**Background**

Glazing crews on building sites set insulating-glass units that are too heavy to lift by hand, often where no crane can reach and the ground is still bare soil. They need a walk-behind, battery-powered glazing robot that grips a pane by vacuum, carries it over rough ground and sets it into its frame, with one operator.

**Goals**

- Handle 350 kg with the reach drawn in and 160 kg at full reach. Full reach is at least 500 mm further out.
- Hold an upright pane with its centre 2.4 m above the ground.
- Face a pane anywhere from straight down to straight up, swing it 45° to either side, and turn it between portrait and landscape.
- Shift the pane 80 mm sideways in total without driving the machine.
- Travel at 5 km/h empty and climb a 10 % ramp empty.
- Set ten panes on one charge and recharge overnight from 230 V, 50 Hz.
- Build 120 machines a year.

**Constraints**

- Pass a 900 mm opening. Weigh no more than 700 kg.
- Ground clearance of 80 mm. Work in rain, mud and grit.
- Carry the full load on firm ground up to 3° out of level in any direction, and stand a static proof load of 1.25 times the rating on level ground.
- Stop any movement that would tip the machine before it tips.
- EN 13155: two vacuum circuits, either of which holds the rated pane with the standard's margin. Neither a power failure nor a stop button may release the glass.
- The maker is a steel fabricator with cutting, forming, welding, machining and painting. It has suppliers for castings, forgings, mouldings, hydraulics, drives and electronics.

## Design

**Keeping the rear wheel down**

Tipping over the front axle governs this machine, so I start there. With the reach drawn in, the pad faces stand 727 mm ahead of the axle and the centre of a 50 mm thick unit 25 mm further out, so 350 kg × 0.752 m overturns 263 kg m. A fixed boom of full length would put that centre at 1,352 mm and ask for 473 kg m. I therefore make the boom telescopic, with 600 mm of stroke, and let the rating fall to 160 kg at full reach (216 kg m, plus the weight of the boom that has moved out).

I estimate that the machine restores 390 kg m. About 261 of that comes from ballast: 281 kg lying 0.93 m behind the axle. A longer tail would need less iron but would turn badly on site. The ballast is ten grey-iron plates on two rods. Sand casting gives each a hand slot, and the inner pair an arch for the steered wheel.

Two driven front wheels and one steered rear wheel all stay on uneven ground. Four wheels would be steadier sideways but would need a suspended axle. I add two fold-out legs instead. Each is a 50 × 6 mm square tube, and its wheel rides 27 mm clear of the ground. With a pane held, the boom rises above 15° only when both legs report that they are out.

For the overload cut-out I could measure load, boom angle and extension and calculate. The weight left on the rear wheel gives the answer directly. The steering stem floats 12 mm on a spring that gives 870 N with the stem home and 62 N less for each millimetre of drop, and a two-step switch follows it. With the rated pane, (390 − 263)/0.938 leaves about 135 kg, or 1,330 N, on that wheel. Creep speed starts at 1,010 N, of which about 230 N is the weight of the wheel, fork and tiller below the spring. At 760 N, which is about 420 kg drawn in, lifting, reaching out, tilt, side shift and travel are barred. Eight ballast plates would restore only 336 kg m: the rated pane would stand just at that step, and 160 kg at full reach past it.

**Mast and boom**

Mast, keel and tail are one 8 mm S355 plate on each side. The boom pivot and the inner ends of the lift actuators' foot pins are held by the same plate, with no joint in it between them. The side walls hold the pins' outer ends.

Hydraulics would need a pump and load-holding valves. Electric actuators with self-locking screws hold without power, so I buy those. The lift is hardest in its upper part with the telescope out: at 55°, about 5.7 kN m on a 261 mm lever is 22 kN. One 15 kN actuator would stall, while two carry 11 kN each.

The outer boom is 100 × 4 mm square tube. With the rated pane raised to about 44° on the extended boom, it sees about 5.6 kN m at the lift clevis; on 45 cm³ that is 124 MPa. The inner boom is 80 × 5 mm, and at the mouth 3.9 kN m on 34 cm³ gives 115 MPa. It slides on eight shimmed acetal pads. Pushing it out at 55° takes 3.5 kN against gravity and roughly 5 kN of pad friction at a coefficient of 0.2. The actuator gives 10 kN. The overload switch lets about 420 kg pass drawn in, 1.2 times the rating. Boom and lift bear that, at about 150 and 140 MPa, under the 235 of even S235 tube, and 13 of 15 kN an actuator; the telescope would ask for 10.2 kN, and its driver allows 11.5. Its maker has yet to confirm that force above the rated 10.

For the side shift, a slide at the head would add weight where it costs most. I slide the whole chassis over the axle carrier, on two 35 mm chromed bars in acetal bushes, 50 mm each way. Bush friction, a 3° slope and rear-tyre scrub add up to about 3.0 kN against 4 kN.

**158° from one push rod**

The pane and the head put about 1.38 kN m on the tilt axis, so a 15 kN actuator needs a lever of at least 92 mm. A plain crank swinging 79° either side of its best point keeps only 0.19 of its radius at the ends. With the boom lowered, the upper end still asks for about 80 mm of lever, so the crank would have to be some 420 mm long and the stroke over 800 mm. A rocker and a curved coupler drive a 142 mm crank instead. The 500 mm stroke over 158° gives a mean lever of 181 mm and a mean force of 7.6 kN. I estimate 12.4 kN at the worst angle with the weight at the pad faces, and 13.1 kN with the centre of a 50 mm thick unit, still to be tested. At 420 kg it would be 15.7 kN, above the rating but under the driver's limit of 17; unless the maker allows this too, that limit must come down.

Swing and rotation are by hand with index pins. With the pane laid flat and swung out, 3,434 N × 0.297 m, plus the head's share, puts 26 kN on the swing pin at 41 mm radius. That is 130 MPa shear in a hardened 16 mm pin, and 520 in bending, which governs; its yield strength has still to be agreed with the supplier. The 35 mm spindle has no shoulder where it is bent most. A loose stop ring ends the rotation after one turn, before the feed hoses come tight.

**Drive, power and vacuum**

A bought 1 kW, 32:1 transaxle gives 50 N m a wheel continuously and 200 N m at peak, or 2,200 N at the tyres. A 10 % ramp asks about 650 N plus 330 N of rolling drag. The 6 N m motor brake holds 1,070 N.

Two 12 V, 75 Ah batteries sit behind side doors. A pane takes about 4.2 Ah: three minutes of travel at 42 A, one minute of actuators at 78 A, and ten minutes of pumps at 5 A.

Each vacuum circuit has its own pump, check valve, 1.1 l reservoir and gauge. One circuit feeds the right pads and the other the left. The distributor has each side's outlets on that side, so no hose reaches back to the swing plunger. The stop buttons cut every drive and leave the pumps running. Hoses and the tilt lead cross the telescope in an energy chain. The hand valve releases only after its knob is lifted.

**Making, assembling and opening it**

At 120 a year I avoid dedicated press tools. Plates are laser-cut, covers bent or rolled, tubes sawn, and pins turned from pre-hardened 42CrMo4. Pivots are reamed after welding, so distortion does not reach the bores.

Assembly starts with the chassis, guide bars, transaxle and wheels. Fork, tiller and legs follow, then pumps, control shelf, batteries and lift actuators. The ballast goes on before the boom. Then come the inner boom, linkage, head and hoses, and the bonnet and deck covers last. For service the slope cover draws off forward and the decks sideways, with the lift actuators in place. The batteries slide out on runners.

**Against the brief**

Three changes called for below are not in the model that follows yet: more suction, more room between the boom's tail and the tiller, and a tilt sensor. All hold up its release.

- 350 kg drawn in: met by estimate, 390 against 263 kg m. 160 kg at full reach: met by estimate, with the switch's second step at about 195 kg and tipping at about 250. Both ratings to be tested.
- Extra reach: met, 600 mm.
- Pane centre: met, 2.71 m upright, with the telescope and the legs out.
- Facing: met. The head tilts 100° down with the boom level, and 58° up plus the boom's 55°.
- Swing: met, 90° each way. Portrait to landscape: met, 90° of a whole turn, indexed every 22.5°.
- Side shift: met, 100 mm, with both legs out; the rear tyre scrubs sideways.
- 5 km/h: met by estimate, as 1 kW at 2 × 50 N m gives 10 rad/s, or 6.5 km/h; limited by the controller. Ramp: met for short climbs, as its 980 N is above the continuous 560 N but well under the peak; on the 250 kg that the driven wheels carry empty, it takes a grip of at least 0.4. Mud may not give that, so backing up, which loads them more, has to be worked out and tested there.
- Ten panes a charge: about 42 of 75 Ah, to be tested. Recharge: 75 Ah at 12 A is 6.3 h plus the final phase; met.
- Opening: met at 775 mm over the tyres, but only with the pads slid in and the hose loops held in. As set for work, the lower pads span 964 mm.
- Mass: specified at 593 kg, but my tally of the assemblies gives 666. Both are under 700 kg, but the tally by only 5 %, so it isn't shown before weighing; with the additional pads it is open.
- Clearance: 98 mm under the front plate and about 87 with the tyres loaded. The 87 is a guess, so it has to be measured with the rated pane, and the lower edges of the plate and of the axle carrier's cheeks, which reach as low, raised if need be.
- 3° out of level: not shown nose-down, as the estimate passes only narrowly. The machine stands to nearly 9°, but the overload switch acts sooner. The rear wheel loses about 150 N a degree, so 3° asks for 450 N, and the rated pane leaves 1,330 − 760 = 570 N above the switch's second step. The 120 N to spare are gone if the 390 kg m prove 11 too high, so this has to be checked when the first machine is weighed, and ballast added if it falls short. Sideways I estimate just under 7° at the worst permitted position; to be tested.
- Proof load: 329 against 390 kg m, and at full reach 200 kg against about 250, so it stands by estimate; to be tested. The 390 rests on the 666 kg tally. Scaled to 593 kg it would be 350: the proof load would be close to tipping the machine, and the overload switch would bar travel with the rated pane at about 1° nose-down. Weighing the first machine settles this.
- Tip prevention: missed sideways; forward to be tested, with the switch set on each machine. It senses only forward tipping; sideways, the limits on lift and side shift with a leg folded don't heed the slope. The logic board therefore needs a tilt sensor. From 4.5° sideways it is to bar lifting, reaching out, side shift and any travel that leans the machine further. That is 1.5° above the 3° on which it must work, and 2° below the angle at which I expect it to tip.
- EN 13155: missed. At 60 kPa a pad pulls about 3.4 kN. With friction of 0.5, two pads hold 3.4 kN of upright glass, a factor of 1.0 where I need 2. Check valves, reservoirs and the alarm reduce the risk but do not close the gap. Each circuit needs 2 × 3.43 / 0.5 = 13.7 kN of pull, so four slightly larger pads round the pane's centre instead of two, and more if a slip test on wet glass gives less than 0.5. Whether the heavier head and its ballast fit the 34 kg left to 700, and whether hoses that no longer part into right and left keep off the swing plunger, has to be worked out.
- Power failure and stop: holding time to be tested.
- Rain, mud and grit: to be tested.
- 120 a year: not shown; the hours a machine takes have to be worked out against the shop's capacity.

Two passes are tight at full lift: the boom's tail clears the pendant by about 20 mm and the folded tiller's neck by 10. A hand can be crushed there, so the pendant's seat and the neck must move until 100 mm is left. That is a miss: set 80 mm lower, the pendant would have only 47 mm for its lead above the ballast, so new places for both have to be worked out. The lock washers under the screws of the hand valve and the chain tray must never be left out, or the screw tips enter the slide pads' track.

design.py (build123d, millimetres) builds the pieces and their assembly, and ends with product, the parts list, where each made piece names the folder of its shop programs. Part 1 of 6:

FILE: design.py
"""Off-road glazing robot, 350 kg. x forward from the front axle, y to the machine's left, z up."""

import functools
import math

from build123d import *
from build123d import SkipClean


PAYLOAD = 350  # kg, with the boom drawn in; 160 at full reach

# Wheels
WIDTH = 775
TYRE_R, TYRE_W, REAR_TYRE_W = 180, 158, 100
AXLE_Z = TYRE_R
TYRE_Y = (WIDTH - TYRE_W) / 2
BEAD_R, RIM_R = 78, 91  # six-inch rims
RIM_FACE, RIM_DISC = 10, 4  # the rim's disc lies this far out from the tyre's middle
WHEEL_PCD, WHEEL_BOLTS, WHEEL_PILOT = 84, 5, 40
SHAFT_D, SHAFT_SHOULDER_Y, SHAFT_END_Y = 25, 262, 324
KEY_W, KEY_H, KEY_L, KEY_Y, KEY_FLOOR = 8, 7, 40, 292, 8.5  # DIN 6885 A
HUB_L = 62.5

# Axle carrier and side shift
SHIFT = 50  # each way
CHEEK_Y, CHEEK_T = 203, 12
GUIDE_X, GUIDE_Z, GUIDE_D = (-115, 75), 274, 35
BAR_CAP_D, BAR_CAP_T, BAR_SCREW = 44, 4, 10  # flange and spigot are each that thick
GUIDE_BAR_L = 2 * (CHEEK_Y + CHEEK_T - BAR_CAP_T)
GUIDE_TUBE_D, GUIDE_TUBE_BORE, GUIDE_SEAT, GUIDE_FLANGE = 50, 40, (42, 40), 5
GUIDE_TUBE_Y, BUSH_SCREW = CHEEK_Y - SHIFT - GUIDE_FLANGE, 28  # the screw is this far from the tube's end
AXLE_BOLTS = 70  # square
AXLE_MOTOR = (-105, 165)
FRONT_PLATE_X, FRONT_PLATE_Y, FRONT_PLATE_Z, FRONT_PLATE_T = 133, 218, (98, 244), 4
FRONT_SCREW_Z = (182, 208)
SHIFT_X, SHIFT_Z, SHIFT_PIN_Y, SHIFT_EYE_W, SHIFT_GAP = -20, 340, (120, -180), 20, 21
ANCHOR_Y, EAR_T = 136, 8

# Chassis
SHEET, BEND_R = 3, 3
FRAME_Y, FRAME_T = 60, 8
FRAME_OUT = FRAME_Y + FRAME_T
FLOOR_Z, FLOOR_TONGUE_X = 240, -274
BOX_X, BOX_Y, BOX_LOW = (-684, -378), 280, 218
BOX_MID = sum(BOX_X) / 2
DECK_Z, SKIRT_Z, DECK_BEND_X, SLOPE, SEAM_X = 554, 490, -372, 20.5, -162
SIDE_Y, SIDE_T = 172, 4
KEEL_Z, KEEL_LOW_Z, TAIL_X, TAIL_Z = 462, 308, -1030, (430, 600)
KEEL_WINDOW = (-530, 318), (180, 86)  # middle and size
POST = 16
POST_X = (BOX_X[0] + SHEET + POST / 2, BOX_X[1] - SHEET - POST / 2)
DOOR_SCREW_Z, RAIL_SCREW_X, RAIL_SCREW_Z, RAIL_T = 473, 122, (319, 343), 8
HINGE_X, HINGE_L, HINGE_PITCH, HINGE_Z = (-613, -483), 64, 40, (227, 252)
HINGE_T, HINGE_AXIS, DOOR_RANGE = 5, 7, 165  # the open door rests on the ground
TAB_Y, TAB_W, TAB_T = 235, 20, 8
TAB_X = (BOX_X[0] + SHEET + TAB_W / 2, BOX_X[1] - SHEET - TAB_W / 2)
STRAP_SPAN, STRAP_T, STRAP_SCREW = (-28, 22), 6, ((-14, 11), 150)  # along the slope from the seam
LID_X, LID_L, LID_W, LID_RIM, LID_T, GASKET_T = -535, 174, 360, 18, 2, 3
LIFT_SLOT_W, LIFT_SLOT_R, LIFT_SLOT_REAR, LIFT_SLOT_FRONT, LIFT_SLOT_LEG = 80, 28, -420, -43, 172  # the front and the legs lie along the slope
TRIM_LIP, TRIM_T, DECK_GAP = 5, 1.5, 0.5
DECK_POST_X, DECK_POST_D = -425, 12
CORNER_Z, CORNER_L, CORNER_W, CORNER_T = (492, 548), 118, 96, 2
CORNER_SCREW_Z, CORNER_SCREW_SIDE, CORNER_SCREW_FRONT = 504, (30, 70), (30, 75)
SOCKET_AT, SOCKET_PITCH = (228, 466), 44  # y and z on the left front wall
BUFFER_AT, BUFFER_D, BUFFER_L = ((252, 362), (224, 362), (224, 331)), 15, 18  # y and z on both front walls
SILL_SCREW_X, DECK_PLUG_AT, DECK_PLUG_D = -432, -55, 25  # the plug lies this far along the slope from the seam
SEAM_SCREW_X, SEAM_SCREW_Z, SEAM_TAB_T = 14, 452, 6  # one each way from the seam
CHARGE_PLUG_AT, CHARGE_PLUG_PITCH = (-436, -215), 26
BONNET_T, BONNET_YAW, NOSE_X, NOSE_R, NOSE_LOW = 2, 3.6, 136, 130, 247
NOSE_BAR_T, NOSE_SCREW = 6, (115, 259)
BROW_SCREW_Y, BROW_ANGLE = (110, 138), 28  # on the left of the nose's curve, that far up from level
MUDGUARD_X, MUDGUARD_Z, MUDGUARD_R, MUDGUARD_ARC, MUDGUARD_W, MUDGUARD_CORNER = (7, 152), 382, 217, 46, 100, 25  # x from the seam
MUDGUARD_SCREW_X, MUDGUARD_SCREW_Z = (27, 82), 362

# Mast: n forward and s upward from the boom pivot
PIVOT, MAST_LEAN, MAST_R = (-900, 1135), 17.2, 75
MAST_SCREW_N, MAST_SCREW_S, MAST_FLANGE = 61, (-218, -358, -498), 28
FRONT_COVER_S, REAR_COVER_S, COVER_Y = (-625, -115), (-520, -90), FRAME_Y - 0.3
MAST_TRIM_L = 100
WEB_N, WEB_T, WEB_S = -42, 4, (-920, -160)
HOSE_HOLE, HOSE_HOLE_D, ISOLATOR_S, ISOLATOR_D, ISOLATOR_PITCH = (45, -128), 32, -360, 24, 42
CHARGER_S, CHARGER_L, CHARGER_W, CHARGER_H, CHARGER_SCREWS, CHARGER_GLAND = -458, 196, 96, 65, (70, 212), -60
GAUGE_S, GAUGE_Y, GAUGE_D, CABLE_HOLE, CABLE_HOLE_D = -132, 26, 40, (-265, -28), 10
STOP_AT, STOP_HOLE_D = (-195, 36), 22.5  # IEC 60947-5-1 mounting hole
HORN_AT, HORN_HOLE_D, HORN_DEPTH, WEB_HOLE_D = (-195, -30), 28.5, 36, 32
DOUBLER_D = 116
SENSOR_Z, SENSOR_TUBE, SENSOR_END_X = 743, 45, -972
SENSOR_TRAVEL = (-13, 2)  # of the switch's plunger, from where the tiller holds it
GUARD_TOP, GUARD_T = 866, 4

# Ballast
BALLAST_Y, BALLAST_T, BALLAST_PLATES = 115, 35, 5
BALLAST_X, BALLAST_TOP_X, BALLAST_Z = (-1135, -688), -760, (298, 626)
ROD_X, ROD_Z, ROD_D, ROD_Y = (-992, -840), 540, 30, 318
GRIP_AT, GRIP_L, GRIP_W = (-946, 596), 156, 26
BALLAST_RECESS, BALLAST_DRAFT, BALLAST_HOLE, BALLAST_PARTING = 8, 2, 31, BALLAST_T - 5
COLLAR_D, COLLAR_L = 52, 18

# Steering: u forward from the steering axis
STEER_X, STEER_POSE, STEER_RANGE = -938, 10, 80
HEAD_TUBE_D, HEAD_TUBE_BORE, HEAD_TUBE_Z, HEAD_PLATE_Z, HEAD_PLATE_T = 60, 42, (412, 610), (455, 565), 8
STEM_D, STEM_FOOT_D, STEM_NECK_D, STEM_TOP, STEM_FLOAT = 40, 45, 30, 665, 12
DUST_CAP_D, DUST_CAP_H, DUST_CAP_T = 68, 24, 4
STEM_SPRING_D, STEM_SPRING_WIRE, THRUST_T = 80, 9, 3
STEM_BUSH = (STEM_D, 44, 26, 53, 2)  # ISO 3547: bore, outside, length, flange and its thickness
CROWN_Z, CROWN_T, CROWN_L = 372, 15, 170
FORK_Y, FORK_T, FORK_LOW = 56, 8, 154
KEEPER_H, KEEPER_SCREW = 16, 40
REAR_AXLE_D, REAR_AXLE_END_D, REAR_BEARING, REAR_BEARING_Y = 20, 16, (20, 47, 14), 26  # 6204
AXLE_SHOULDER_Y = FORK_Y - 0.15
AXLE_HEAD_Y, AXLE_HEAD_T = FORK_Y + FORK_T + 0.6, 4
PEG_D, PEG_R, PEG_TOP, STEER_STOP_L, STEER_STOP_Z = 20, 64, 425, 45, 397
TILLER_Y, TILLER_T, TILLER_STRIP = 30, 5, 2
TILLER_HUB_L, TILLER_LOW, TILLER_BASE_Z, CROSS_BOLT_Z = 50, 642, 695, 650
TILLER_HUB_Z = HEAD_TUBE_Z[1] + STEM_BUSH[4] + STEM_FLOAT + DUST_CAP_T
TILLER_FRONT = [(TILLER_HUB_L / 2, TILLER_BASE_Z), (-106, TILLER_BASE_Z, 24), (-212, 820, 170), (-236, 1141, 55), (-290, 1141)]
TILLER_REAR = [(-196, TILLER_LOW), (-196, 702, 24), (-270, 815, 260), (-285, 1020)]
FOLD_AT, FOLD_RANGE, FOLD_LOCK_R, FOLD_STOP_R, FOLD_STOP_D, FOLD_PIN_D = (-286, 1108), 60, 48, 26, 8, 16
NECK_Y, NECK_T, NECK_SCREWS = 35.5, 6, ((-380, 1124), (-360, 1124), (-364, 1094))
NAME_PLATE_AT, NAME_PLATE, NAME_PLATE_PITCH = (-92, 667), (170, 34, 1.5), 156
PENDANT_AT, PENDANT_Y = (-245, 975), 48  # below the sweep of the boom's tail
TILLER_ENTRY_Z, TILLER_HOLE_D = 660, 20
MAGNET_D, MAGNET_T, MAGNET_PITCH, MAGNET_STUD = 32, 8, 70, 10

# Stabiliser legs
LEG_AT, LEG_LEAN, LEG_TUBE, LEG_L = (-235, 255, 168), 14, 50, 380
LEG_WALL, LEG_R, LEG_TAIL = 6, 8, 35  # a hot-finished section
LEG_GAP, LEG_PLATE_T, LEG_PLATE, LEG_LOBE, LEG_STOP_D, LEG_CAP_T = 51.2, 12, 46, 54, 10, 12
LEG_BEAM_X, LEG_BEAM_T = (-272, -206), 8
LEG_BEAM_H = 75  # under the keel
LEG_JAW_PLAY, LEG_STOP_SUNK = 0.3, 2  # a side: the bracket in the beam's jaws, and the stop's ends in the plates
LEG_WHEEL_D, LEG_WHEEL_W = 84, 28
LEG_SENSOR_AT, LEG_SENSOR_D, LEG_SENSOR_L, LEG_SENSOR_SUNK = (19, 44), 8, 30, 0.4  # M8 x 1, over the leg only when it is out

# Booms
BOOM_Z, BOOM_X, BOOM, BOOM_WALL, BOOM_R = 1275, (-1072, 12), 100, 4, 8
BOOM_RANGE, TELESCOPE = (-30, 55), 600
INNER, INNER_WALL, INNER_X, INNER_MITRE = 80, 5, (-420, 709), 34
MOUTH_L, MOUTH_WALL, MOUTH_PLAY = 60, 6, 0.3
PAD_L, PAD_W, PAD_T = 56, 64, 5
SHIM_T = 0.6  # nominal; each boom is shimmed from 0 to 1.5 a side, to 0.3 of play
PAD_PEGS = ((2, 27), (17, 20))  # along and across from the pad's middle
PAD_SCREW_PITCH = 30
MOUTH_PAD_X, TAIL_PAD_X = BOOM_X[1] - MOUTH_L / 2, INNER_X[0] + 32
GUSSET_T, PIVOT_D, PIVOT_SLEEVE_D = 8, 25, 45
CAP_SCREW_Z = 1254
GUSSET_HOLES = ((-816, 1187, 42), (-735, 1196, 44), (-665, 1203, 34))
CLEVIS, CLEVIS_PAD_T, CLEVIS_EAR_T, BRIDGE_T, BRIDGE_Y = 45, 8, 10, 10, 178
LOOP_D, LOOP_R, LOOP_Y, LOOP_TOP = 14, 40, 125, 1380
VALVE_X, VALVE_L, VALVE_W, VALVE_H, VALVE_SCREW, VALVE_GRIP, LEVER_X, LEVER_SWING = -914, 122, 64, 48, 40, 41, -1010, 25
VALVE_HUB_R, KNOB_LIFT, KNOB_SLEEVE_D, KNOB_CATCH = 22, 6, 14, 5
VALVE_HUB_Y, VALVE_SWITCH, VALVE_SWITCH_GLAND = 26, (34, 30, 18), 8  # the switch is on the left of the hub
NOSE_T, ARM_X, ARM_Z, ARM_WEB_T, ARM_WEB_END = 6, -200, (1363, 1420), 4, 540
NOSE_OUT = INNER / 2 + NOSE_T
HOSE_D, HOSE_PITCH, HOSE_CLAMP_X, HOSE_CLAMP_Z = 12, 20, (-170, 198, 568), 1400
MANIFOLD_AT, MANIFOLD_ANGLE, MANIFOLD, MANIFOLD_PORT, MANIFOLD_SCREW = (819, 1308), -42, (40, 50, 25), 12, 12
PUSH_IN_D, FITTING_L, COUPLING_L = 20, 26, 48  # for 12 mm hose
HOSE_TIE_AT = (270, -12, 22)  # along, across and out from the manifold
CHAIN_Y, CHAIN_W, CHAIN_H, CHAIN_BEND_X, CHAIN_END_X = 83, 44, 25, -65, (-440, -195)
CHAIN_END_L, CHAIN_WALL = 24, 4
TRAY_X, TRAY_Z, TRAY_W, TRAY_T, TRAY_SCREW_X, TRAY_SCREW_Z = (-455, CHAIN_BEND_X + 10), 1238, 60, 2, (-400, -120), 1256
LOCK_WASHER = (4.1, 7.6, 0.8)  # DIN 128 A4; it keeps the tips of the valve's and the tray's screws out of the tail pads' track
CHAIN_COVER_X, CHAIN_COVER_Z = (ARM_X, 290), 1417

# Actuators: the pins at both ends, and how far the tube's cap is from the rear pin
PIN_D, BOSS_D, EYE_W, EYE_GAP, EYE_R = 20, 40, 29, 30, 18
ROD_OD, ACT_TUBE, ACT_BORE, ACT_CAP_L, ACT_NUT_L = 26, (50, 42), 32, 14, 20
ACT_W, ACT_L, ACT_H, ACT_GEAR_L = 72, 245, 112, 85
LEAD_D, TIE_AT, TIE_W, TIE_T = 7, 345, 5, 1.2  # the motor's lead is tied to the tube this far from the rear pin
LIFT_Y, LIFT_FOOT, LIFT_TOP, LIFT_CAP = 122, (-292, 312), (-507, 1257), 730
REACH_FOOT, REACH_TOP, REACH_CAP = (-700, 1152), (835, 1152), 872
TILT_FOOT, TILT_CAP = (-178, 1461), 755

# Tilt linkage
TILT_AT, TILT_RANGE, CRANK_PIN = (955, 1192), (-100, 58), (1022, 1317)
ROCKER_AT, ROCKER_ANGLE, ROCKER_L, ROCKER_MID = (808, 1209), 86, 362, 275
LINK_Y, LINK_T, COUPLER_Y, COUPLER_T, COUPLER_PIN_D = 20, 10, 5, 8, 16
NOSE_SLEEVE, COUPLER_SLEEVE = (36, 23, 76), (30, 18, 37)  # outside, bore, length

# Head
KINGPIN_X, KNUCKLE_L, KNUCKLE_Z, SWING_RANGE = 1055, 50, (1174, 1262), 90
SECTOR_T, SECTOR_R, SECTOR_HOLE_R, SECTOR_STEP, SWING_KNOB = 12, 53, 41, 45, 120
YOKE_T, YOKE_GAP, YOKE_BLOCK_X, YOKE_BLOCK_T, YOKE_BLOCK_Y = 12, 2, 1110, 24, 38
YOKE_Z = (KNUCKLE_Z[0] - YOKE_GAP - YOKE_T, KNUCKLE_Z[1] + YOKE_GAP)
BUSH_35 = (35, 39, 26, 47, 2)  # ISO 3547
HUB_Z, SPINDLE_D, HUB_SLEEVE, HUB_FLOAT = 1220, BUSH_35[0], (45, BUSH_35[1], 68), 0.5
SPINDLE_WASHER = (21, 44, 8)  # DIN 7349 M20
HUB_SLEEVE_X = YOKE_BLOCK_X + YOKE_BLOCK_T + BUSH_35[4]
DISC_R, DISC_T, DISC_LOCK_R, DISC_NOTCHES = 90, 10, 82, 16
TURN_RANGE = (-271, 91)  # a quarter turn to the right, which winds the feed hoses on, and three to the left, which unwind them
RING_R, RING_T, RING_TAB_W, RING_SLOT_R, DISC_PIN_R = 61, 3, 16, 50, 68
STOP_PIN_D, STOP_PIN_L, STOP_PIN_OUT = 10, 16, (5, 4)  # ISO 2338; it stands that far out of the yoke block and of the disc
SPINE_X, SPINE, SPINE_WALL, SPINE_L = 1175, 50, 4, 1280
DISC_X = SPINE_X - SPINE / 2 - DISC_T
HUB_CHEEK_H, HUB_CHEEK_T, HUB_RIB_Z, HUB_RIB_T = 90, 6, 36, 6
SLEEVE, SLEEVE_WALL, SLEEVE_L, SLEEVE_PIN, SPINE_PITCH = 60, 4, 100, 60, 105
SLEEVE_DRAW, SLEEVE_SCREW_L = (SLEEVE - SPINE) / 2 - SLEEVE_WALL, 16  # the set screw on the right draws the left wall against the spine
CROSS, CROSS_WALL, CROSS_L, CROSS_STOP_Y = 40, 3, 750, 365
CROSS_X = SPINE_X + SLEEVE / 2 + CROSS / 2
CROSS_Z, CUP_Y = (540, -315), (245, 318)  # upper and lower, from the hub
HOLDER, HOLDER_WALL, HOLDER_L, HOLDER_DROP, HOLDER_WEB_T = 50, 4, 70, 52, 12
STUD_D, STUD_L, STUD_REAR, STUD_GUIDE_D, STUD_GUIDE_L, CUP_FLOAT = 20, 120, -58, 32, 85, 15
CUP_R, CUP_PLATE_R, CUP_BACK, CUP_FACE, CUP_PORT_R = 163, 125, 14, 40, 80
CLOTH, HEM_R, HEM_PLEATS, ELASTIC_D = 1, 118, 36, 4
DISTRIBUTOR_Z, DISTRIBUTOR, DISTRIBUTOR_PITCH, DISTRIBUTOR_PORT, DISTRIBUTOR_SCREW = 148, (SPINE, 90, 24), 22, 38, 36
LIGHT_LOCK, HEAVY_LOCK = (8, 12, 1.5, 17), (16, 24, 2, 27)  # index plungers: pin, thread, pitch, across flats
(LOCK_PIN_D, LOCK_THREAD), (HEAVY_PIN_D, HEAVY_THREAD) = LIGHT_LOCK[:2], HEAVY_LOCK[:2]

# Under the covers
BATTERY, BATTERY_POLES, POLE_H, BATTERY_PAD_Y = (260, 168, 205), ((-114, -65), (-114, 65)), 3, 182  # plus and minus; the door is toward +y
LUG_W, LUG_H, LUG_GRIP, MAIN_FUSE_L = 26, 30, 12, 90
CONNECTOR, CONNECTOR_AT, CONNECTOR_PITCH, CONNECTOR_DEPTH = (64, 47, 21), (53, 236), 20, 25  # the left socket's middle on the shelf
FOAM_T, FOAM_SQUEEZED = 6, 4
RUNNER, RUNNER_X, PULL_STRAP, PULL_STRAP_Z = (30, 172, 8), 125, (25, 1.5), 135
BATTERY_Z = FLOOR_Z + RUNNER[2]
BATTERY_Y = BOX_Y - SHEET - RAIL_T - FOAM_SQUEEZED - BATTERY[1] / 2
PUMP_X, PUMP_SCREWS = (-520, -358), (128, 56)
TANK_X, TANK_Y, TANK_Z, TANK_D, TANK_H, TANK_L, TANK_SCREW = -440, 32, 400, 50, 100, 300, 50
SHELF_X, SHELF_L, SHELF_W, SHELF_T, SHELF_SCREW, UNIT_FOOT = BOX_MID, 170, 524, 6, 45, 2
SHELF_NOTCH, SHELF_TONGUE = (15, 144), (33, 60)  # depth and width: round the mast, and under the deck's post
SHELF_Z = KEEL_Z + SHELF_T
DECK_POST_L = DECK_Z - SHEET - SHELF_Z
BOARD, BOARD_HOLES, BOARD_T, STANDOFF_L = (130, 120), (120, 110), 1.6, 12
BOARD_PLUGS = {name: (18 * (k % 6) - 45, 38 * (k // 6 * 2 - 1)) for k, name in enumerate(
    ["supply", "right pump", "left pump", "contactor", "stop", "traction", "overload", "tiller", "drivers", "pendant", "right vacuum", "left vacuum"])}
BOARD_PLUGS |= {"gauges": (52, 22), "horn": (52, 0), "valve": (-26, 51), "right leg": (-2, 51), "left leg": (22, 51)}
# size and number of terminals
CONTROLLER, CONTACTOR, FUSE, DRIVER, FUSE_BLOCK = ((122, 72, 42), 5), ((54, 58, 43), 2), ((50, 28, 24), 2), ((58, 44, 28), 4), ((62, 44, 30), 7)
CONTROLLER_AT, CONTROLLER_PITCH = (0, -170), 136
CONTACTOR_AT, CONTACTOR_PITCH = (42, -100), 66
SMALL_FUSES_AT, FUSE_PITCH = ((-42, -116), (-42, -85)), 64
DRIVERS_AT, DRIVER_PITCH = [(x, y) for y in (92, 138, 184) for x in (-42, 42)], 72  # the first place, under the lid, takes the fuse block

# Standard parts: pitch, and the heads of ISO 7380, ISO 4762, ISO 4017 and ISO 7379
PITCH = {3: 0.5, 4: 0.7, 5: 0.8, 6: 1, 8: 1.25, 10: 1.5, 12: 1.75, 16: 2, 20: 2.5}
CLEAR = {3: 3.4, 4: 4.5, 5: 5.5, 6: 6.6, 8: 9, 10: 11, 12: 12.5, 16: 16.5}
BUTTON = {3: (5.7, 1.65, 2), 4: (7.6, 2.2, 2.5), 5: (9.5, 2.75, 3), 6: (10.5, 3.3, 4), 8: (14, 4.4, 5), 10: (17.5, 5.5, 6)}
SOCKET = {4: (7, 3), 5: (8.5, 4), 6: (10, 5)}
HEXAGON = {10: (16, 6.4), 12: (18, 7.5)}
WELD_NUT = {5: (10, 4), 8: (14, 6.5), 12: (19, 10), 16: (24, 13)}  # DIN 929
LOCK_NUT = {4: (7, 3.2, 5), 5: (8, 4.7, 6.2), 6: (10, 5.2, 7), 10: (16, 8.4, 11.4), 12: (18, 10.8, 14.4), 16: (24, 14.8, 19.6), 20: (30, 18, 24)}
SHOULDER = {16: (24, 11, 8, 12, 18), 20: (30, 14, 10, 16, 22)}  # head, its height, key, thread, its length
PIN_PLAY, SLIP, TIGHT = 0.06, 0.2, 0.03  # a pin in its reamed hole; a part in a laser-cut one; a bearing or key in its seat

UP = (Align.CENTER, Align.CENTER, Align.MIN)
DOWN = (Align.CENTER, Align.CENTER, Align.MAX)
SIDES = (-1, 1)  # right, left


def sin(a):
    return math.sin(math.radians(a))


def cos(a):
    return math.cos(math.radians(a))


def tan(a):
    return math.tan(math.radians(a))


def polar(at, r, angle):
    return at[0] + r * cos(angle), at[1] + r * sin(angle)


def less(a, b):
    return a[0] - b[0], a[1] - b[1]


def mast(n, s):
    """x and z of a place on the mast."""
    return polar(polar(PIVOT, n, MAST_LEAN), s, 90 + MAST_LEAN)


def mast_x(n, z):
    return PIVOT[0] + n / cos(MAST_LEAN) + (PIVOT[1] - z) * tan(MAST_LEAN)


def slope_z(x, under=0):
    """Height of the deck's slope, or of a face that far under it."""
    return DECK_Z - (x - DECK_BEND_X) * tan(SLOPE) - under / cos(SLOPE)


def lift_length(angle):
    """Pin to pin of a lift actuator with the boom at that angle."""
    arm = less(LIFT_TOP, PIVOT)
    return math.dist(polar(PIVOT, math.hypot(*arm), math.degrees(math.atan2(arm[1], arm[0])) + angle), LIFT_FOOT)


def tilt_length(angle):
    """Pin to pin of the tilt actuator with the head at that angle."""
    crank = less(CRANK_PIN, TILT_AT)
    pin = less(polar(TILT_AT, math.hypot(*crank), math.degrees(math.atan2(crank[1], crank[0])) + angle), ROCKER_AT)
    span = math.hypot(*pin)
    rocker = math.atan2(pin[1], pin[0]) + math.acos((ROCKER_MID**2 + span**2 - COUPLER_L**2) / (2 * ROCKER_MID * span))
    return math.dist(polar(ROCKER_AT, ROCKER_L, math.degrees(rocker)), TILT_FOOT)


TILT_TOP, COUPLER_PIN = polar(ROCKER_AT, ROCKER_L, ROCKER_ANGLE), polar(ROCKER_AT, ROCKER_MID, ROCKER_ANGLE)
COUPLER_L = math.dist(COUPLER_PIN, CRANK_PIN)
SHIFT_L, REACH_L = SHIFT_PIN_Y[0] - SHIFT_PIN_Y[1], math.dist(REACH_FOOT, REACH_TOP)
# cap, shortest and longest
LIFT = (LIFT_CAP, lift_length(BOOM_RANGE[0]), lift_length(BOOM_RANGE[1]))
REACH = (REACH_CAP, REACH_L - TELESCOPE, REACH_L)
TILT = (TILT_CAP, tilt_length(TILT_RANGE[1]), tilt_length(TILT_RANGE[0]))
SHIFTER = (220, SHIFT_L - SHIFT, SHIFT_L + SHIFT)
LONG_PIN, NOSE_PIN = BOOM + 2 * GUSSET_T, 2 * NOSE_OUT


# Sketch helpers


def rounded(points, origin=(0, 0)):
    """A face through corners (x, y) or (x, y, radius), measured from origin."""
    corners, runs = [Vector(*less(p, origin)) for p in points], []
    for i, p in enumerate(corners):
        radius = points[i][2] if len(points[i]) > 2 else 0
        a, b = (corners[i - 1] - p).normalized(), (corners[(i + 1) % len(corners)] - p).normalized()
        half = math.acos(max(-1, min(1, a.dot(b)))) / 2
        reach = radius / math.tan(half)
        runs.append((p + a * reach, p + (a + b).normalized() * (radius / math.sin(half) - radius), p + b * reach) if radius else (p,))
    edges = []
    for run, after in zip(runs, runs[1:] + runs[:1]):
        if len(run) > 1:
            edges.append(Edge.make_three_point_arc(*run))
        if (after[0] - run[-1]).length > 1e-6:
            edges.append(Edge.make_line(run[-1], after[0]))
    face = Face(Wire(edges))
    return face if face.normal_at().Z > 0 else -face


def strip(points, t):
    """The section of a bent sheet: points follow one face, and the metal lies t to their left (right, if negative)."""
    line = [Vector(*p[:2]) for p in points]
    ways = [(b - a).normalized() for a, b in zip(line, line[1:])]
    other = []
    for p, at, a, b in zip(points, line, ways[:1] + ways, ways + ways[-1:]):
        q = at + Vector(-(a + b).Y, (a + b).X) * (t / (1 + a.dot(b)))
        other.append((q.X, q.Y, p[2] - math.copysign(1, a.cross(b).Z) * t) if len(p) > 2 else (q.X, q.Y))
    return rounded([*points, *other[::-1]])


def holes(places, d):
    """Circles cut from the open sketch."""
    with Locations(*places):
        Circle(d / 2, mode=Mode.SUBTRACT)


def grid(dx, dy, at=(0, 0)):
    return [(at[0] + i * dx / 2, at[1] + j * dy / 2) for i in SIDES for j in SIDES]


def spot(origin, way, x_dir=None):
    """A place whose z axis points that way."""
    return Location(Plane(origin, x_dir=x_dir, z_dir=way))


def turned(profile):
    """A body of revolution about z from (radius, z) corners."""
    with BuildPart() as body:
        with BuildSketch(Plane.XZ):
            add(rounded(profile))
        revolve(axis=Axis.Z)
    return body.part


def blind_thread(d, depth, pitch=None):
    """The room of a tapped blind hole from z = 0 down: the thread, three pitches of core hole and the drill's point."""
    pitch = pitch or PITCH[d]
    core, floor = round(d - pitch + 0.01, 1) / 2, depth + 3 * pitch
    return turned([(0, 0), (d / 2, 0), (d / 2, -depth), (core, -depth), (core, -floor), (0, -floor - core / tan(59))])


def tap(places, d, depth, pitch=None):
    """Tapped blind holes in the open part."""
    room = blind_thread(d, depth, pitch)
    with Locations(*places):
        add(room, mode=Mode.SUBTRACT)


def bore(places, d, length):
    """Round holes in the open part, centred on their places."""
    with Locations(*places):
        Cylinder(d / 2, length, mode=Mode.SUBTRACT)


def square_tube(size, wall, length, radius=None):
    """Square tube along z from 0."""
    radius = radius or 2 * wall
    with BuildPart() as tube:
        with BuildSketch():
            RectangleRounded(size, size, radius)
            RectangleRounded(size - 2 * wall, size - 2 * wall, radius - wall, mode=Mode.SUBTRACT)
        extrude(amount=length)
    return tube.part


def round_tube(d, inside, length):
    with BuildPart() as tube:
        with BuildSketch():
            Circle(d / 2)
            if inside:
                Circle(inside / 2, mode=Mode.SUBTRACT)
        extrude(amount=length)
    return tube.part


def sleeve(d, inside, length, lead=0.5):
    """A turned ring with a lead-in at all four edges."""
    r, i = d / 2, inside / 2
    return turned([(i + lead, 0), (r - lead, 0), (r, lead), (r, length - lead), (r - lead, length), (i + lead, length), (i, length - lead), (i, lead)])


def pivot_pin(d, length, screw):
    """A headed pin from z = 0 down, tapped in its end for the retaining screw."""
    r, head = (d - PIN_PLAY) / 2, d / 2 + 4
    with BuildPart() as pin:
        add(turned([(0, 4), (head - 1, 4), (head, 3), (head, 0), (r, 0), (r, 1 - length), (r - 1, -length), (0, -length)]))
        tap([spot((0, 0, -length), (0, 0, -1))], screw, 2 * screw)
    return pin.part


# Axle carrier


def make_carrier_cheek():
    rear, top = GUIDE_X[0] - 33, GUIDE_Z + 32
    with BuildPart() as cheek:
        with BuildSketch():
            add(rounded([(rear, top, 30), (SHIFT_X - 35, top, 8), (SHIFT_X - 24, SHIFT_Z + 24, 6), (SHIFT_X + 24, SHIFT_Z + 24, 6), (SHIFT_X + 35, top, 8), (102, top, 30),
                         (FRONT_PLATE_X, FRONT_PLATE_Z[1]), (FRONT_PLATE_X, FRONT_PLATE_Z[0]), (-45, 120, 20), (rear, 245, 20)], (0, AXLE_Z)))
            holes([(x, GUIDE_Z - AXLE_Z) for x in GUIDE_X], GUIDE_D + SLIP)
            holes([(0, 0)], 50 + SLIP)
            holes(grid(AXLE_BOLTS, AXLE_BOLTS), CLEAR[10])
        extrude(amount=CHEEK_T)
        tap([spot((FRONT_PLATE_X, z - AXLE_Z, CHEEK_T / 2), (1, 0, 0)) for z in FRONT_SCREW_Z], 6, 14)
    return cheek.part


def make_guide_bar():
    with BuildPart() as bar:
        Cylinder(GUIDE_D / 2, GUIDE_BAR_L)
        tap([spot((0, 0, s * GUIDE_BAR_L / 2), (0, 0, s)) for s in SIDES], BAR_SCREW, 20)
    return bar.part


def make_bar_cap():
    """z = 0 on the cheek. Its screw is sunk, so that the tyre has 10 mm of room.."""
    r, i, flange, t = GUIDE_D / 2, CLEAR[BAR_SCREW] / 2, BAR_CAP_D / 2, BAR_CAP_T
    return turned([(i, -t), (r - 0.5, -t), (r, 0.5 - t), (r, 0), (flange, 0), (flange, t - 1), (flange - 1, t), (i + 6, t), (i, t - 6)])


def make_guide_bush():
    r, i, flange, end = GUIDE_SEAT[0] / 2 + 0.04, GUIDE_D / 2 + 0.1, GUIDE_TUBE_D / 2, 1 - GUIDE_SEAT[1]
    with BuildPart() as bush:
        add(turned([(i + 0.5, GUIDE_FLANGE), (flange, GUIDE_FLANGE), (flange, 0), (r, 0), (r, end + 1), (r - 1, end), (i + 0.5, end), (i, end + 0.5), (i, GUIDE_FLANGE - 0.5)]))
        bore([spot((r, 0, -BUSH_SCREW), (1, 0, 0))], CLEAR[4], r)
    return bush.part


def shift_ear(reach):
    with BuildPart() as ear:
        with BuildSketch():
            add(rounded([(-18, -reach), (18, -reach), (14, 14, 12), (-14, 14, 12)]))
            holes([(0, 0)], 10.5)
        extrude(amount=EAR_T)
    return ear.part


def make_carrier_ear():
    return shift_ear(CHEEK_Y + SHIFT_PIN_Y[1])


def make_anchor_ear():
    return shift_ear(ANCHOR_Y - SHIFT_PIN_Y[0])


def make_front_plate():
    low, high = FRONT_PLATE_Z
    with BuildPart() as plate:
        with BuildSketch():
            with Locations((0, (low + high) / 2 - AXLE_Z)):
                RectangleRounded(2 * FRONT_PLATE_Y, high - low, 3)
            holes([(s * (CHEEK_Y + CHEEK_T / 2), z - AXLE_Z) for s in SIDES for z in FRONT_SCREW_Z], CLEAR[6])
        extrude(amount=FRONT_PLATE_T)
    return plate.part


def make_wheel_hub():
    face, i, pilot = TYRE_Y + RIM_FACE - SHAFT_SHOULDER_Y, SHAFT_D / 2, WHEEL_PILOT / 2 - 0.1
    with BuildPart() as hub:
        add(turned([(i + 0.5, 0), (23, 0), (24, 1), (24, face - 12), (54, face - 12), (55, face - 11), (55, face - 1), (54, face), (pilot, face), (pilot, HUB_L - 1), (pilot - 1, HUB_L),
                    (i + 0.5, HUB_L), (i, HUB_L - 0.5), (i, 0.5)]))
        with PolarLocations(WHEEL_PCD / 2, WHEEL_BOLTS):
            Cylinder(5, HUB_L, align=UP, mode=Mode.SUBTRACT)
        Box(KEY_FLOOR + KEY_H + 0.3, KEY_W, HUB_L, align=(Align.MIN, Align.CENTER, Align.MIN), mode=Mode.SUBTRACT)
    return hub.part


# Chassis weldment


def make_frame_plate():
    """Mast, keel and tail in one plate."""
    front, stop = NOSE_X - BONNET_T - NOSE_BAR_T, STEER_X - PEG_R * cos(STEER_RANGE) + PEG_D / 2
    steering_stop = [(stop + STEER_STOP_L + 15, TAIL_Z[0], 10), (stop + STEER_STOP_L, STEER_STOP_Z, 6), (stop, STEER_STOP_Z, 2), (stop, TAIL_Z[0], 2)]
    with BuildPart() as plate:
        with BuildSketch():
            add(rounded([(*mast(-MAST_R, MAST_R), MAST_R), (*mast(MAST_R, MAST_R), MAST_R), (mast_x(MAST_R, KEEL_Z), KEEL_Z, 12), (-425, KEEL_Z, 20), (-152, 385, 20), (-135, KEEL_LOW_Z, 10),
                         (100, KEEL_LOW_Z, 25), (front, 272), (front, FLOOR_Z), (mast_x(-MAST_R, FLOOR_Z), FLOOR_Z), (mast_x(-MAST_R, TAIL_Z[0]), TAIL_Z[0], 20), *steering_stop, (TAIL_X, TAIL_Z[0], 15),
                         (TAIL_X, TAIL_Z[1], 15), (mast_x(-MAST_R, TAIL_Z[1]), TAIL_Z[1], 12)]))
            with Locations(KEEL_WINDOW[0]):
                SlotOverall(*KEEL_WINDOW[1], mode=Mode.SUBTRACT)
            holes([PIVOT], PIVOT_D)
            holes([LIFT_FOOT], PIN_D + 1)
            holes([(x, GUIDE_Z) for x in GUIDE_X], GUIDE_TUBE_D + SLIP)
            holes([(x, ROD_Z) for x in ROD_X], ROD_D + SLIP)
            holes([mast(*HOSE_HOLE)], HOSE_HOLE_D)
            holes([mast(s * MAST_SCREW_N, z) for s in SIDES for z in MAST_SCREW_S], CLEAR[5])
            holes([mast(0, ISOLATOR_S)], ISOLATOR_D + 1)
            holes([mast(0, ISOLATOR_S + s * ISOLATOR_PITCH / 2) for s in SIDES], 5)
            holes([(TANK_X + s * TANK_SCREW, TANK_Z) for s in SIDES], CLEAR[6])
        extrude(amount=FRAME_T)
        tap([spot((SHELF_X + s * SHELF_SCREW, KEEL_Z, FRAME_T / 2), (0, 1, 0)) for s in SIDES], 4, 10)
    return plate.part


def make_pivot_doubler():
    return round_tube(DOUBLER_D, PIVOT_D, FRAME_T)


def make_mast_web():
    with BuildPart() as web:
        with BuildSketch():
            with Locations((0, sum(WEB_S) / 2)):
                Rectangle(2 * FRAME_Y, WEB_S[1] - WEB_S[0])
            holes([STOP_AT[::-1], HORN_AT[::-1]], WEB_HOLE_D)
            with Locations((0, -660)):
                SlotOverall(96, 44, mode=Mode.SUBTRACT)
        extrude(amount=WEB_T)
    return web.part


def make_head_plate():
    with BuildPart() as plate:
        with BuildSketch():
            Rectangle(140, 2 * FRAME_Y)
            holes([(0, 0)], HEAD_TUBE_D + SLIP)
        extrude(amount=HEAD_PLATE_T)
    return plate.part


def seated_tube(d, inside, length, seat, depth, stock=0):
    """A tube with a seat bored in each end. stock: what is left in the seats' diameter for a later cut."""
    r = (seat - stock) / 2
    half = [(inside / 2, depth), (r, depth), (r, 0.5 + stock / 2), (seat / 2 + 0.5, 0), (d / 2 - 1, 0), (d / 2, 1)]
    return turned([*half, *[(x, length - z) for x, z in half[::-1]]])


def make_head_tube():
    """Seats for two 40 x 44 bushes."""
    return seated_tube(HEAD_TUBE_D, HEAD_TUBE_BORE, HEAD_TUBE_Z[1] - HEAD_TUBE_Z[0], STEM_BUSH[1], STEM_BUSH[2])


def make_guide_tube():
    with BuildPart() as tube:
        add(seated_tube(GUIDE_TUBE_D, GUIDE_TUBE_BORE, 2 * GUIDE_TUBE_Y, *GUIDE_SEAT))
        bore([spot((GUIDE_TUBE_D / 2, 0, z), (1, 0, 0)) for z in (BUSH_SCREW, 2 * GUIDE_TUBE_Y - BUSH_SCREW)], 4, GUIDE_TUBE_D / 2)
    return tube.part


def make_shift_anchor():
    rear, front = GUIDE_X[0] - 33, GUIDE_X[1] + 33
    with BuildPart() as anchor:
        with BuildSketch():
            add(rounded([(rear, FLOOR_Z, 30), (front, FLOOR_Z, 30), (front, 300, 25), (SHIFT_X + 26, SHIFT_Z + 24, 8), (SHIFT_X - 26, SHIFT_Z + 24, 8), (rear, 302, 25)], (SHIFT_X, GUIDE_Z)))
            holes([(x - SHIFT_X, 0) for x in GUIDE_X], GUIDE_TUBE_D + SLIP)
        extrude(amount=EAR_T)
    return anchor.part


def make_floor():
    """A channel under both battery bays, with a tongue for the second pump."""
    rear, front, drop = BOX_X[0] + SHEET - BOX_MID, BOX_X[1] - SHEET - BOX_MID, BOX_LOW - FLOOR_Z
    with BuildPart() as floor:
        with BuildSketch(Plane.YZ.offset(rear)):
            add(strip([(-BOX_Y, drop), (-BOX_Y, 0, BEND_R + SHEET), (BOX_Y, 0, BEND_R + SHEET), (BOX_Y, drop)], -SHEET))
        extrude(amount=front - rear)
        with Locations((front, 0, 0)):
            Box(FLOOR_TONGUE_X - BOX_MID - front, 2 * FRAME_OUT, SHEET, align=(Align.MIN, Align.CENTER, Align.MAX))
        bore([p for x in PUMP_X for p in grid(*PUMP_SCREWS, (x - BOX_MID, 0))], CLEAR[4], 4 * SHEET)
        bore([spot((x - BOX_MID + s * HINGE_PITCH / 2, 0, HINGE_Z[0] - FLOOR_Z), (0, 1, 0)) for x in HINGE_X for s in SIDES], CLEAR[5], 3 * BOX_Y)
        bore([spot((SILL_SCREW_X - BOX_MID, 0, HINGE_Z[0] - FLOOR_Z), (0, 1, 0))], CLEAR[5], 3 * BOX_Y)
    return floor.part


def box_wall(inner):
    """An end wall of a side box, with the floor's top on its x axis."""
    top = DECK_Z - SHEET - FLOOR_Z
    return rounded([(inner, BOX_LOW - FLOOR_Z), (BOX_Y - SHEET, BOX_LOW - FLOOR_Z), (BOX_Y - SHEET, top, BEND_R + 1), (inner, top)])


def make_rear_wall():
    face = box_wall(FRAME_OUT)
    with BuildPart() as wall:
        extrude(face, amount=SHEET)
    return wall.part


def front_wall(socket):
    with BuildPart() as wall:
        with BuildSketch():
            add(box_wall(SIDE_Y))
            holes([(SIDE_Y + y, CORNER_SCREW_Z - FLOOR_Z) for y in CORNER_SCREW_FRONT], CLEAR[5])
            holes([(y, z - FLOOR_Z) for y, z in BUFFER_AT], CLEAR[5])
            if socket:
                holes([(SOCKET_AT[0], SOCKET_AT[1] - FLOOR_Z)], 22)
                holes([(SOCKET_AT[0] + s * SOCKET_PITCH / 2, SOCKET_AT[1] - FLOOR_Z) for s in SIDES], CLEAR[4])
        extrude(amount=SHEET)
    return wall.part


def make_right_front_wall():
    return front_wall(False)


def make_left_front_wall():
    return front_wall(True)


def make_side_wall():
    rear, top = BOX_X[1] - SHEET, DECK_Z - SHEET
    with BuildPart() as wall:
        with BuildSketch():
            add(rounded([(rear, FLOOR_Z), (SEAM_X - 1, FLOOR_Z, 10), (SEAM_X - 1, slope_z(SEAM_X - 1, SHEET)), (DECK_BEND_X - SHEET * tan(SLOPE / 2), top, BEND_R + 1), (rear, top)], LIFT_FOOT))
            holes([(0, 0)], BOSS_D + SLIP)
            holes([less((BOX_X[1] + x, CORNER_SCREW_Z), LIFT_FOOT) for x in CORNER_SCREW_SIDE], CLEAR[5])
            holes([less((SEAM_X - SEAM_SCREW_X, SEAM_SCREW_Z), LIFT_FOOT)], CLEAR[5])
        extrude(amount=SIDE_T)
    return wall.part


def make_door_post():
    with BuildPart() as post:
        Box(POST, POST, SKIRT_Z + 20 - FLOOR_Z, align=UP)
        bore([spot((0, 0, DOOR_SCREW_Z - FLOOR_Z), (0, 1, 0))], 6, POST)
    return post.part


def make_deck_tab():
    with BuildPart() as tab:
        Box(TAB_W, 40, TAB_T, align=DOWN)
        Hole(2.5)
    return tab.part


def make_battery_runner():
    """The battery slides out on two of these, above the knuckles of the door's hinges.."""
    with BuildPart() as runner:
        Box(*RUNNER, align=(Align.CENTER, Align.MIN, Align.MIN))
    return runner.part


def make_battery_stop():
    """Lies round the battery's inner end, which is y = 0."""
    half = [(BATTERY[0] / 2 + 12, -12), (BATTERY[0] / 2 + 12, 70, 3), (BATTERY[0] / 2 + 4, 70), (BATTERY[0] / 2 + 0.5, 55), (BATTERY[0] / 2 + 0.5, 0)]
    face = rounded([*half, *[(-p[0], *p[1:]) for p in half[::-1]]])
    with BuildPart() as stop:
        extrude(face, amount=FRAME_T)
    return stop.part


def make_bonnet_strap():
    with BuildPart() as strap:
        with Locations((sum(STRAP_SPAN) / 2, 0, 0)):
            Box(STRAP_SPAN[1] - STRAP_SPAN[0], 2 * (SIDE_Y - SIDE_T), STRAP_T, align=DOWN)
        bore([(x, s * STRAP_SCREW[1]) for x in STRAP_SCREW[0] for s in SIDES], 5, 3 * STRAP_T)
    return strap.part


def make_seam_tab():
    """Hangs under the end of the strap and takes the screw of the bonnet's cheek. x runs from the seam.."""
    top = [(x, slope_z(SEAM_X + x, SHEET + STRAP_T + 0.05)) for x in (SEAM_SCREW_X + 10, SEAM_SCREW_X - 10)]
    with BuildPart() as tab:
        with BuildSketch():
            add(rounded([*top, *[(x, SEAM_SCREW_Z - 12, 4) for x, _ in top[::-1]]]))
            holes([(SEAM_SCREW_X, SEAM_SCREW_Z)], 5)
        extrude(amount=SEAM_TAB_T)
    return tab.part


def make_nose_bar():
    with BuildPart() as bar:
        Box(2 * NOSE_SCREW[0] + 30, 20, NOSE_BAR_T, align=UP)
        bore([(s * NOSE_SCREW[0], 0) for s in SIDES], 6, 3 * NOSE_BAR_T)
    return bar.part


FOOT_BOSS_L, FOOT_SCREW_L = LIFT_Y - EYE_GAP / 2 - FRAME_OUT, 90


def make_wall_boss():
    return sleeve(BOSS_D, PIN_D, FOOT_BOSS_L)


def make_keel_boss():
    """Takes the end of the ISO 7379 shoulder screw in the actuator's foot."""
    r, i, seat = BOSS_D / 2, PIN_D / 2, 2 * FOOT_BOSS_L + EYE_GAP - FOOT_SCREW_L
    return turned([(8, 0), (r - 0.5, 0), (r, 0.5), (r, FOOT_BOSS_L - 0.5), (r - 0.5, FOOT_BOSS_L), (i + 0.5, FOOT_BOSS_L), (i, FOOT_BOSS_L - 0.5), (i, seat), (8, seat)])


def make_ballast_rod():
    return round_tube(ROD_D, 0, 2 * ROD_Y)


def make_ballast_spacer():
    return round_tube(40, 32, BALLAST_Y - FRAME_OUT)


def make_leg_beam():
    """Runs across under the keel; its jaws take the leg plates."""
    jaw, horn = LEG_GAP / 2 + LEG_PLATE_T + LEG_JAW_PLAY, 18

    def end(out, up):
        return polar(polar(LEG_AT[1:], out, -LEG_LEAN), up, 90 - LEG_LEAN)

    half = [(36, FLOOR_Z), (42, FLOOR_Z + 20), (FRAME_Y, FLOOR_Z + 20), (FRAME_Y, FLOOR_Z), (FRAME_OUT, FLOOR_Z), (FRAME_OUT, FLOOR_Z + 20), (86, FLOOR_Z + 20), (92, FLOOR_Z),
            (SIDE_Y + 20, FLOOR_Z), end(-LEG_PLATE + 18, jaw + horn), end(-LEG_PLATE + 24, jaw), end(-LEG_PLATE, jaw), end(-LEG_PLATE, -jaw), end(-LEG_PLATE + 24, -jaw),
            end(-LEG_PLATE + 18, -jaw - horn), (*end(-LEG_PLATE - 20, -jaw - horn), 15), (130, FLOOR_Z - LEG_BEAM_H, 30)]
    face = rounded([*half, *[(-p[0], *p[1:]) for p in half[::-1]]], (0, FLOOR_Z))
    with BuildPart() as beam:
        extrude(face, amount=LEG_BEAM_T)
    return beam.part


LEG_STOP, LEG_LOCK = (LEG_TUBE + LEG_STOP_D) / 2, (LEG_TUBE + HEAVY_PIN_D) / 2 + 0.6
LEG_STOP_L = LEG_GAP + 2 * (LEG_PLATE_T - LEG_STOP_SUNK)


def make_leg_plate():
    """y points away from the machine."""
    with BuildPart() as plate:
        with BuildSketch():
            add(rounded([(-LEG_LOBE, -LEG_PLATE), (LEG_PLATE, -LEG_PLATE), (LEG_PLATE, LEG_LOBE, 30), (-LEG_LOBE, LEG_LOBE, 20)]))
            holes([(0, 0)], PIN_D)
            holes([(-LEG_LOCK, LEG_LOCK)], HEAVY_THREAD)
            holes([LEG_SENSOR_AT], LEG_SENSOR_D)
            holes([(s * LEG_STOP, s * LEG_STOP) for s in SIDES], LEG_STOP_D + SLIP)
        extrude(amount=LEG_PLATE_T)
    return plate.part


def make_leg_stop():
    """Ends inside both leg plates, so that its plug welds lie flush and pass the beam's jaws.."""
    return round_tube(LEG_STOP_D, 0, LEG_STOP_L)


# Legs


def make_leg_tube():
    """Along z, with the pivot at the origin."""
    with BuildPart() as leg:
        with Locations((0, 0, -LEG_TAIL)):
            add(square_tube(LEG_TUBE, LEG_WALL, LEG_L + LEG_TAIL, LEG_R))
        bore([spot((0, 0, 0), (1, 0, 0))], PIN_D, LEG_TUBE)
    return leg.part

def make_leg_cap():
    with BuildPart() as cap:
        with BuildSketch():
            RectangleRounded(LEG_TUBE, LEG_TUBE, LEG_R)
            holes([(0, 0)], 12)
        extrude(amount=LEG_CAP_T)
    return cap.part


def make_leg_pin():
    return pivot_pin(PIN_D, LEG_GAP + 2 * LEG_PLATE_T, 10)


# Covers


TONGUE_Y, SLOPE_RUN = LIFT_Y - LIFT_SLOT_W / 2, (SEAM_X - DECK_BEND_X) / cos(SLOPE)
HATCH = (LID_L - 2 * LID_RIM, LID_W - 2 * LID_RIM)


def make_left_deck():
    """Origin on its top, in the machine's middle. It slides off sideways and leaves the actuators where they are."""
    (rear, front), lid = BOX_X, (LID_X, 0)
    with BuildPart() as deck:
        with BuildSketch(Plane.YZ.offset(rear)):
            add(strip([(DECK_GAP / 2, 0), (BOX_Y, 0, BEND_R + SHEET), (BOX_Y, SKIRT_Z - DECK_Z)], -SHEET))
        extrude(amount=front - rear)
        with BuildSketch():
            with Locations((rear, 0)):
                Rectangle(2 * (mast_x(MAST_R, DECK_Z - SHEET) + 1 - rear), 2 * FRAME_OUT + 2)
            with Locations(lid):
                RectangleRounded(*HATCH, 15)
            with Locations((front, 0)):
                Rectangle(2 * (front - LID_X), 2 * (TONGUE_Y + DECK_GAP))
                RectangleRounded(2 * (front - LIFT_SLOT_REAR), 2 * LIFT_Y + LIFT_SLOT_W, 15)
            with Locations([(x, TAB_Y) for x in TAB_X] + grid(LID_L - LID_RIM, LID_W - LID_RIM, lid)):
                Circle(CLEAR[5] / 2)
        extrude(amount=-SHEET, mode=Mode.SUBTRACT)
    return deck.part


def make_right_deck():
    left, (x, y) = make_left_deck(), CHARGE_PLUG_AT
    with BuildPart() as deck:
        mirror(left, about=Plane.XZ)
        bore([(x, y + s * CHARGE_PLUG_PITCH / 2) for s in SIDES], CLEAR[4], 3 * SHEET)
        bore([(x - 24, y)], 14, 3 * SHEET)
    return deck.part


def lift_slot(grow=0):
    """A slot's outline in the slope, x from the seam, as far back as its legs go."""
    front, rear, y, r = LIFT_SLOT_FRONT + grow, LIFT_SLOT_FRONT - LIFT_SLOT_LEG, LIFT_SLOT_W / 2 + grow, LIFT_SLOT_R + grow
    return rounded([(rear, -y), (front, -y, r), (front, y, r), (rear, y)])


def make_slope_cover():
    """Origin on its top, at the crest. Its tongue runs back to the hatch, and both slots are open to the rear, so it comes off forward."""
    seam = polar((0, 0), SLOPE_RUN, -SLOPE)
    slope = Plane(origin=(seam[0], 0, seam[1]), x_dir=(cos(SLOPE), 0, -sin(SLOPE)), z_dir=(sin(SLOPE), 0, cos(SLOPE)))
    with BuildPart() as cover:
        with BuildSketch(Plane.XZ):
            add(strip([(LID_X + HATCH[0] / 2 - DECK_BEND_X, 0), (0, 0, BEND_R + SHEET), polar((0, 0), SLOPE_RUN - DECK_GAP, -SLOPE)], -SHEET))
        extrude(amount=SIDE_Y, both=True)
        with BuildSketch(slope):
            add([Pos(0, s * LIFT_Y) * lift_slot() for s in SIDES])
            with Locations([(LIFT_SLOT_FRONT - LIFT_SLOT_LEG, s * SIDE_Y) for s in SIDES]):
                Rectangle(SLOPE_RUN, 2 * (SIDE_Y - TONGUE_Y), align=(Align.MAX, Align.CENTER))
            with Locations([(STRAP_SCREW[0][0], s * STRAP_SCREW[1]) for s in SIDES]):
                Circle(CLEAR[5] / 2)
            with Locations((DECK_PLUG_AT, 0)):
                Circle(DECK_PLUG_D / 2)
        extrude(amount=SLOPE_RUN / 2, both=True, mode=Mode.SUBTRACT)
        bore([(DECK_POST_X - DECK_BEND_X, 0)], CLEAR[5], 3 * SHEET)
    return cover.part


def make_slot_trim():
    """Edge trim round a slot; z = 0 on the slope."""
    with BuildPart() as trim:
        extrude(Pos(0, 0, TRIM_T) * (lift_slot(TRIM_LIP) - lift_slot(-TRIM_T)), amount=SHEET + 2 * TRIM_T, dir=(0, 0, -1))
        extrude(lift_slot(2 * TRIM_LIP) - lift_slot(), amount=SHEET, dir=(0, 0, -1), mode=Mode.SUBTRACT)
    return trim.part


def make_deck_post():
    """Stands on the shelf and carries the tongue of the slope cover.."""
    with BuildPart() as post:
        Cylinder(DECK_POST_D / 2, DECK_POST_L, align=UP)
        tap([spot((0, 0, z), (0, 0, s)) for z, s in zip((0, DECK_POST_L), SIDES)], 5, 13)
    return post.part


def lid_plate(t, open_middle):
    with BuildPart() as lid:
        with BuildSketch():
            RectangleRounded(LID_L, LID_W, 10)
            if open_middle:
                RectangleRounded(*HATCH, 15, mode=Mode.SUBTRACT)
            holes(grid(LID_L - LID_RIM, LID_W - LID_RIM), CLEAR[5])
        extrude(amount=t)
    return lid.part


def make_lid():
    return lid_plate(LID_T, False)


def make_lid_gasket():
    return lid_plate(GASKET_T, True)


def make_door():
    low, high = 1, SKIRT_Z - FLOOR_Z - 1
    with BuildPart() as door:
        with BuildSketch():
            with Locations((0, (low + high) / 2)):
                RectangleRounded(BOX_X[1] - BOX_X[0], high - low, 2)
            holes([(x - BOX_MID, DOOR_SCREW_Z - FLOOR_Z) for x in POST_X], CLEAR[6])
            holes([(s * RAIL_SCREW_X, z - FLOOR_Z) for s in SIDES for z in RAIL_SCREW_Z], CLEAR[5])
            holes([(x - BOX_MID + s * HINGE_PITCH / 2, HINGE_Z[1] - FLOOR_Z) for x in HINGE_X for s in SIDES], CLEAR[5])
        extrude(amount=SHEET)
    return door.part


def make_door_rail():
    """Its foam strip presses the battery against the stop."""
    with BuildPart() as rail:
        Box(2 * RAIL_SCREW_X + 18, 40, RAIL_T, align=UP)
        bore(grid(2 * RAIL_SCREW_X, RAIL_SCREW_Z[1] - RAIL_SCREW_Z[0]), 5, 3 * RAIL_T)
    return rail.part
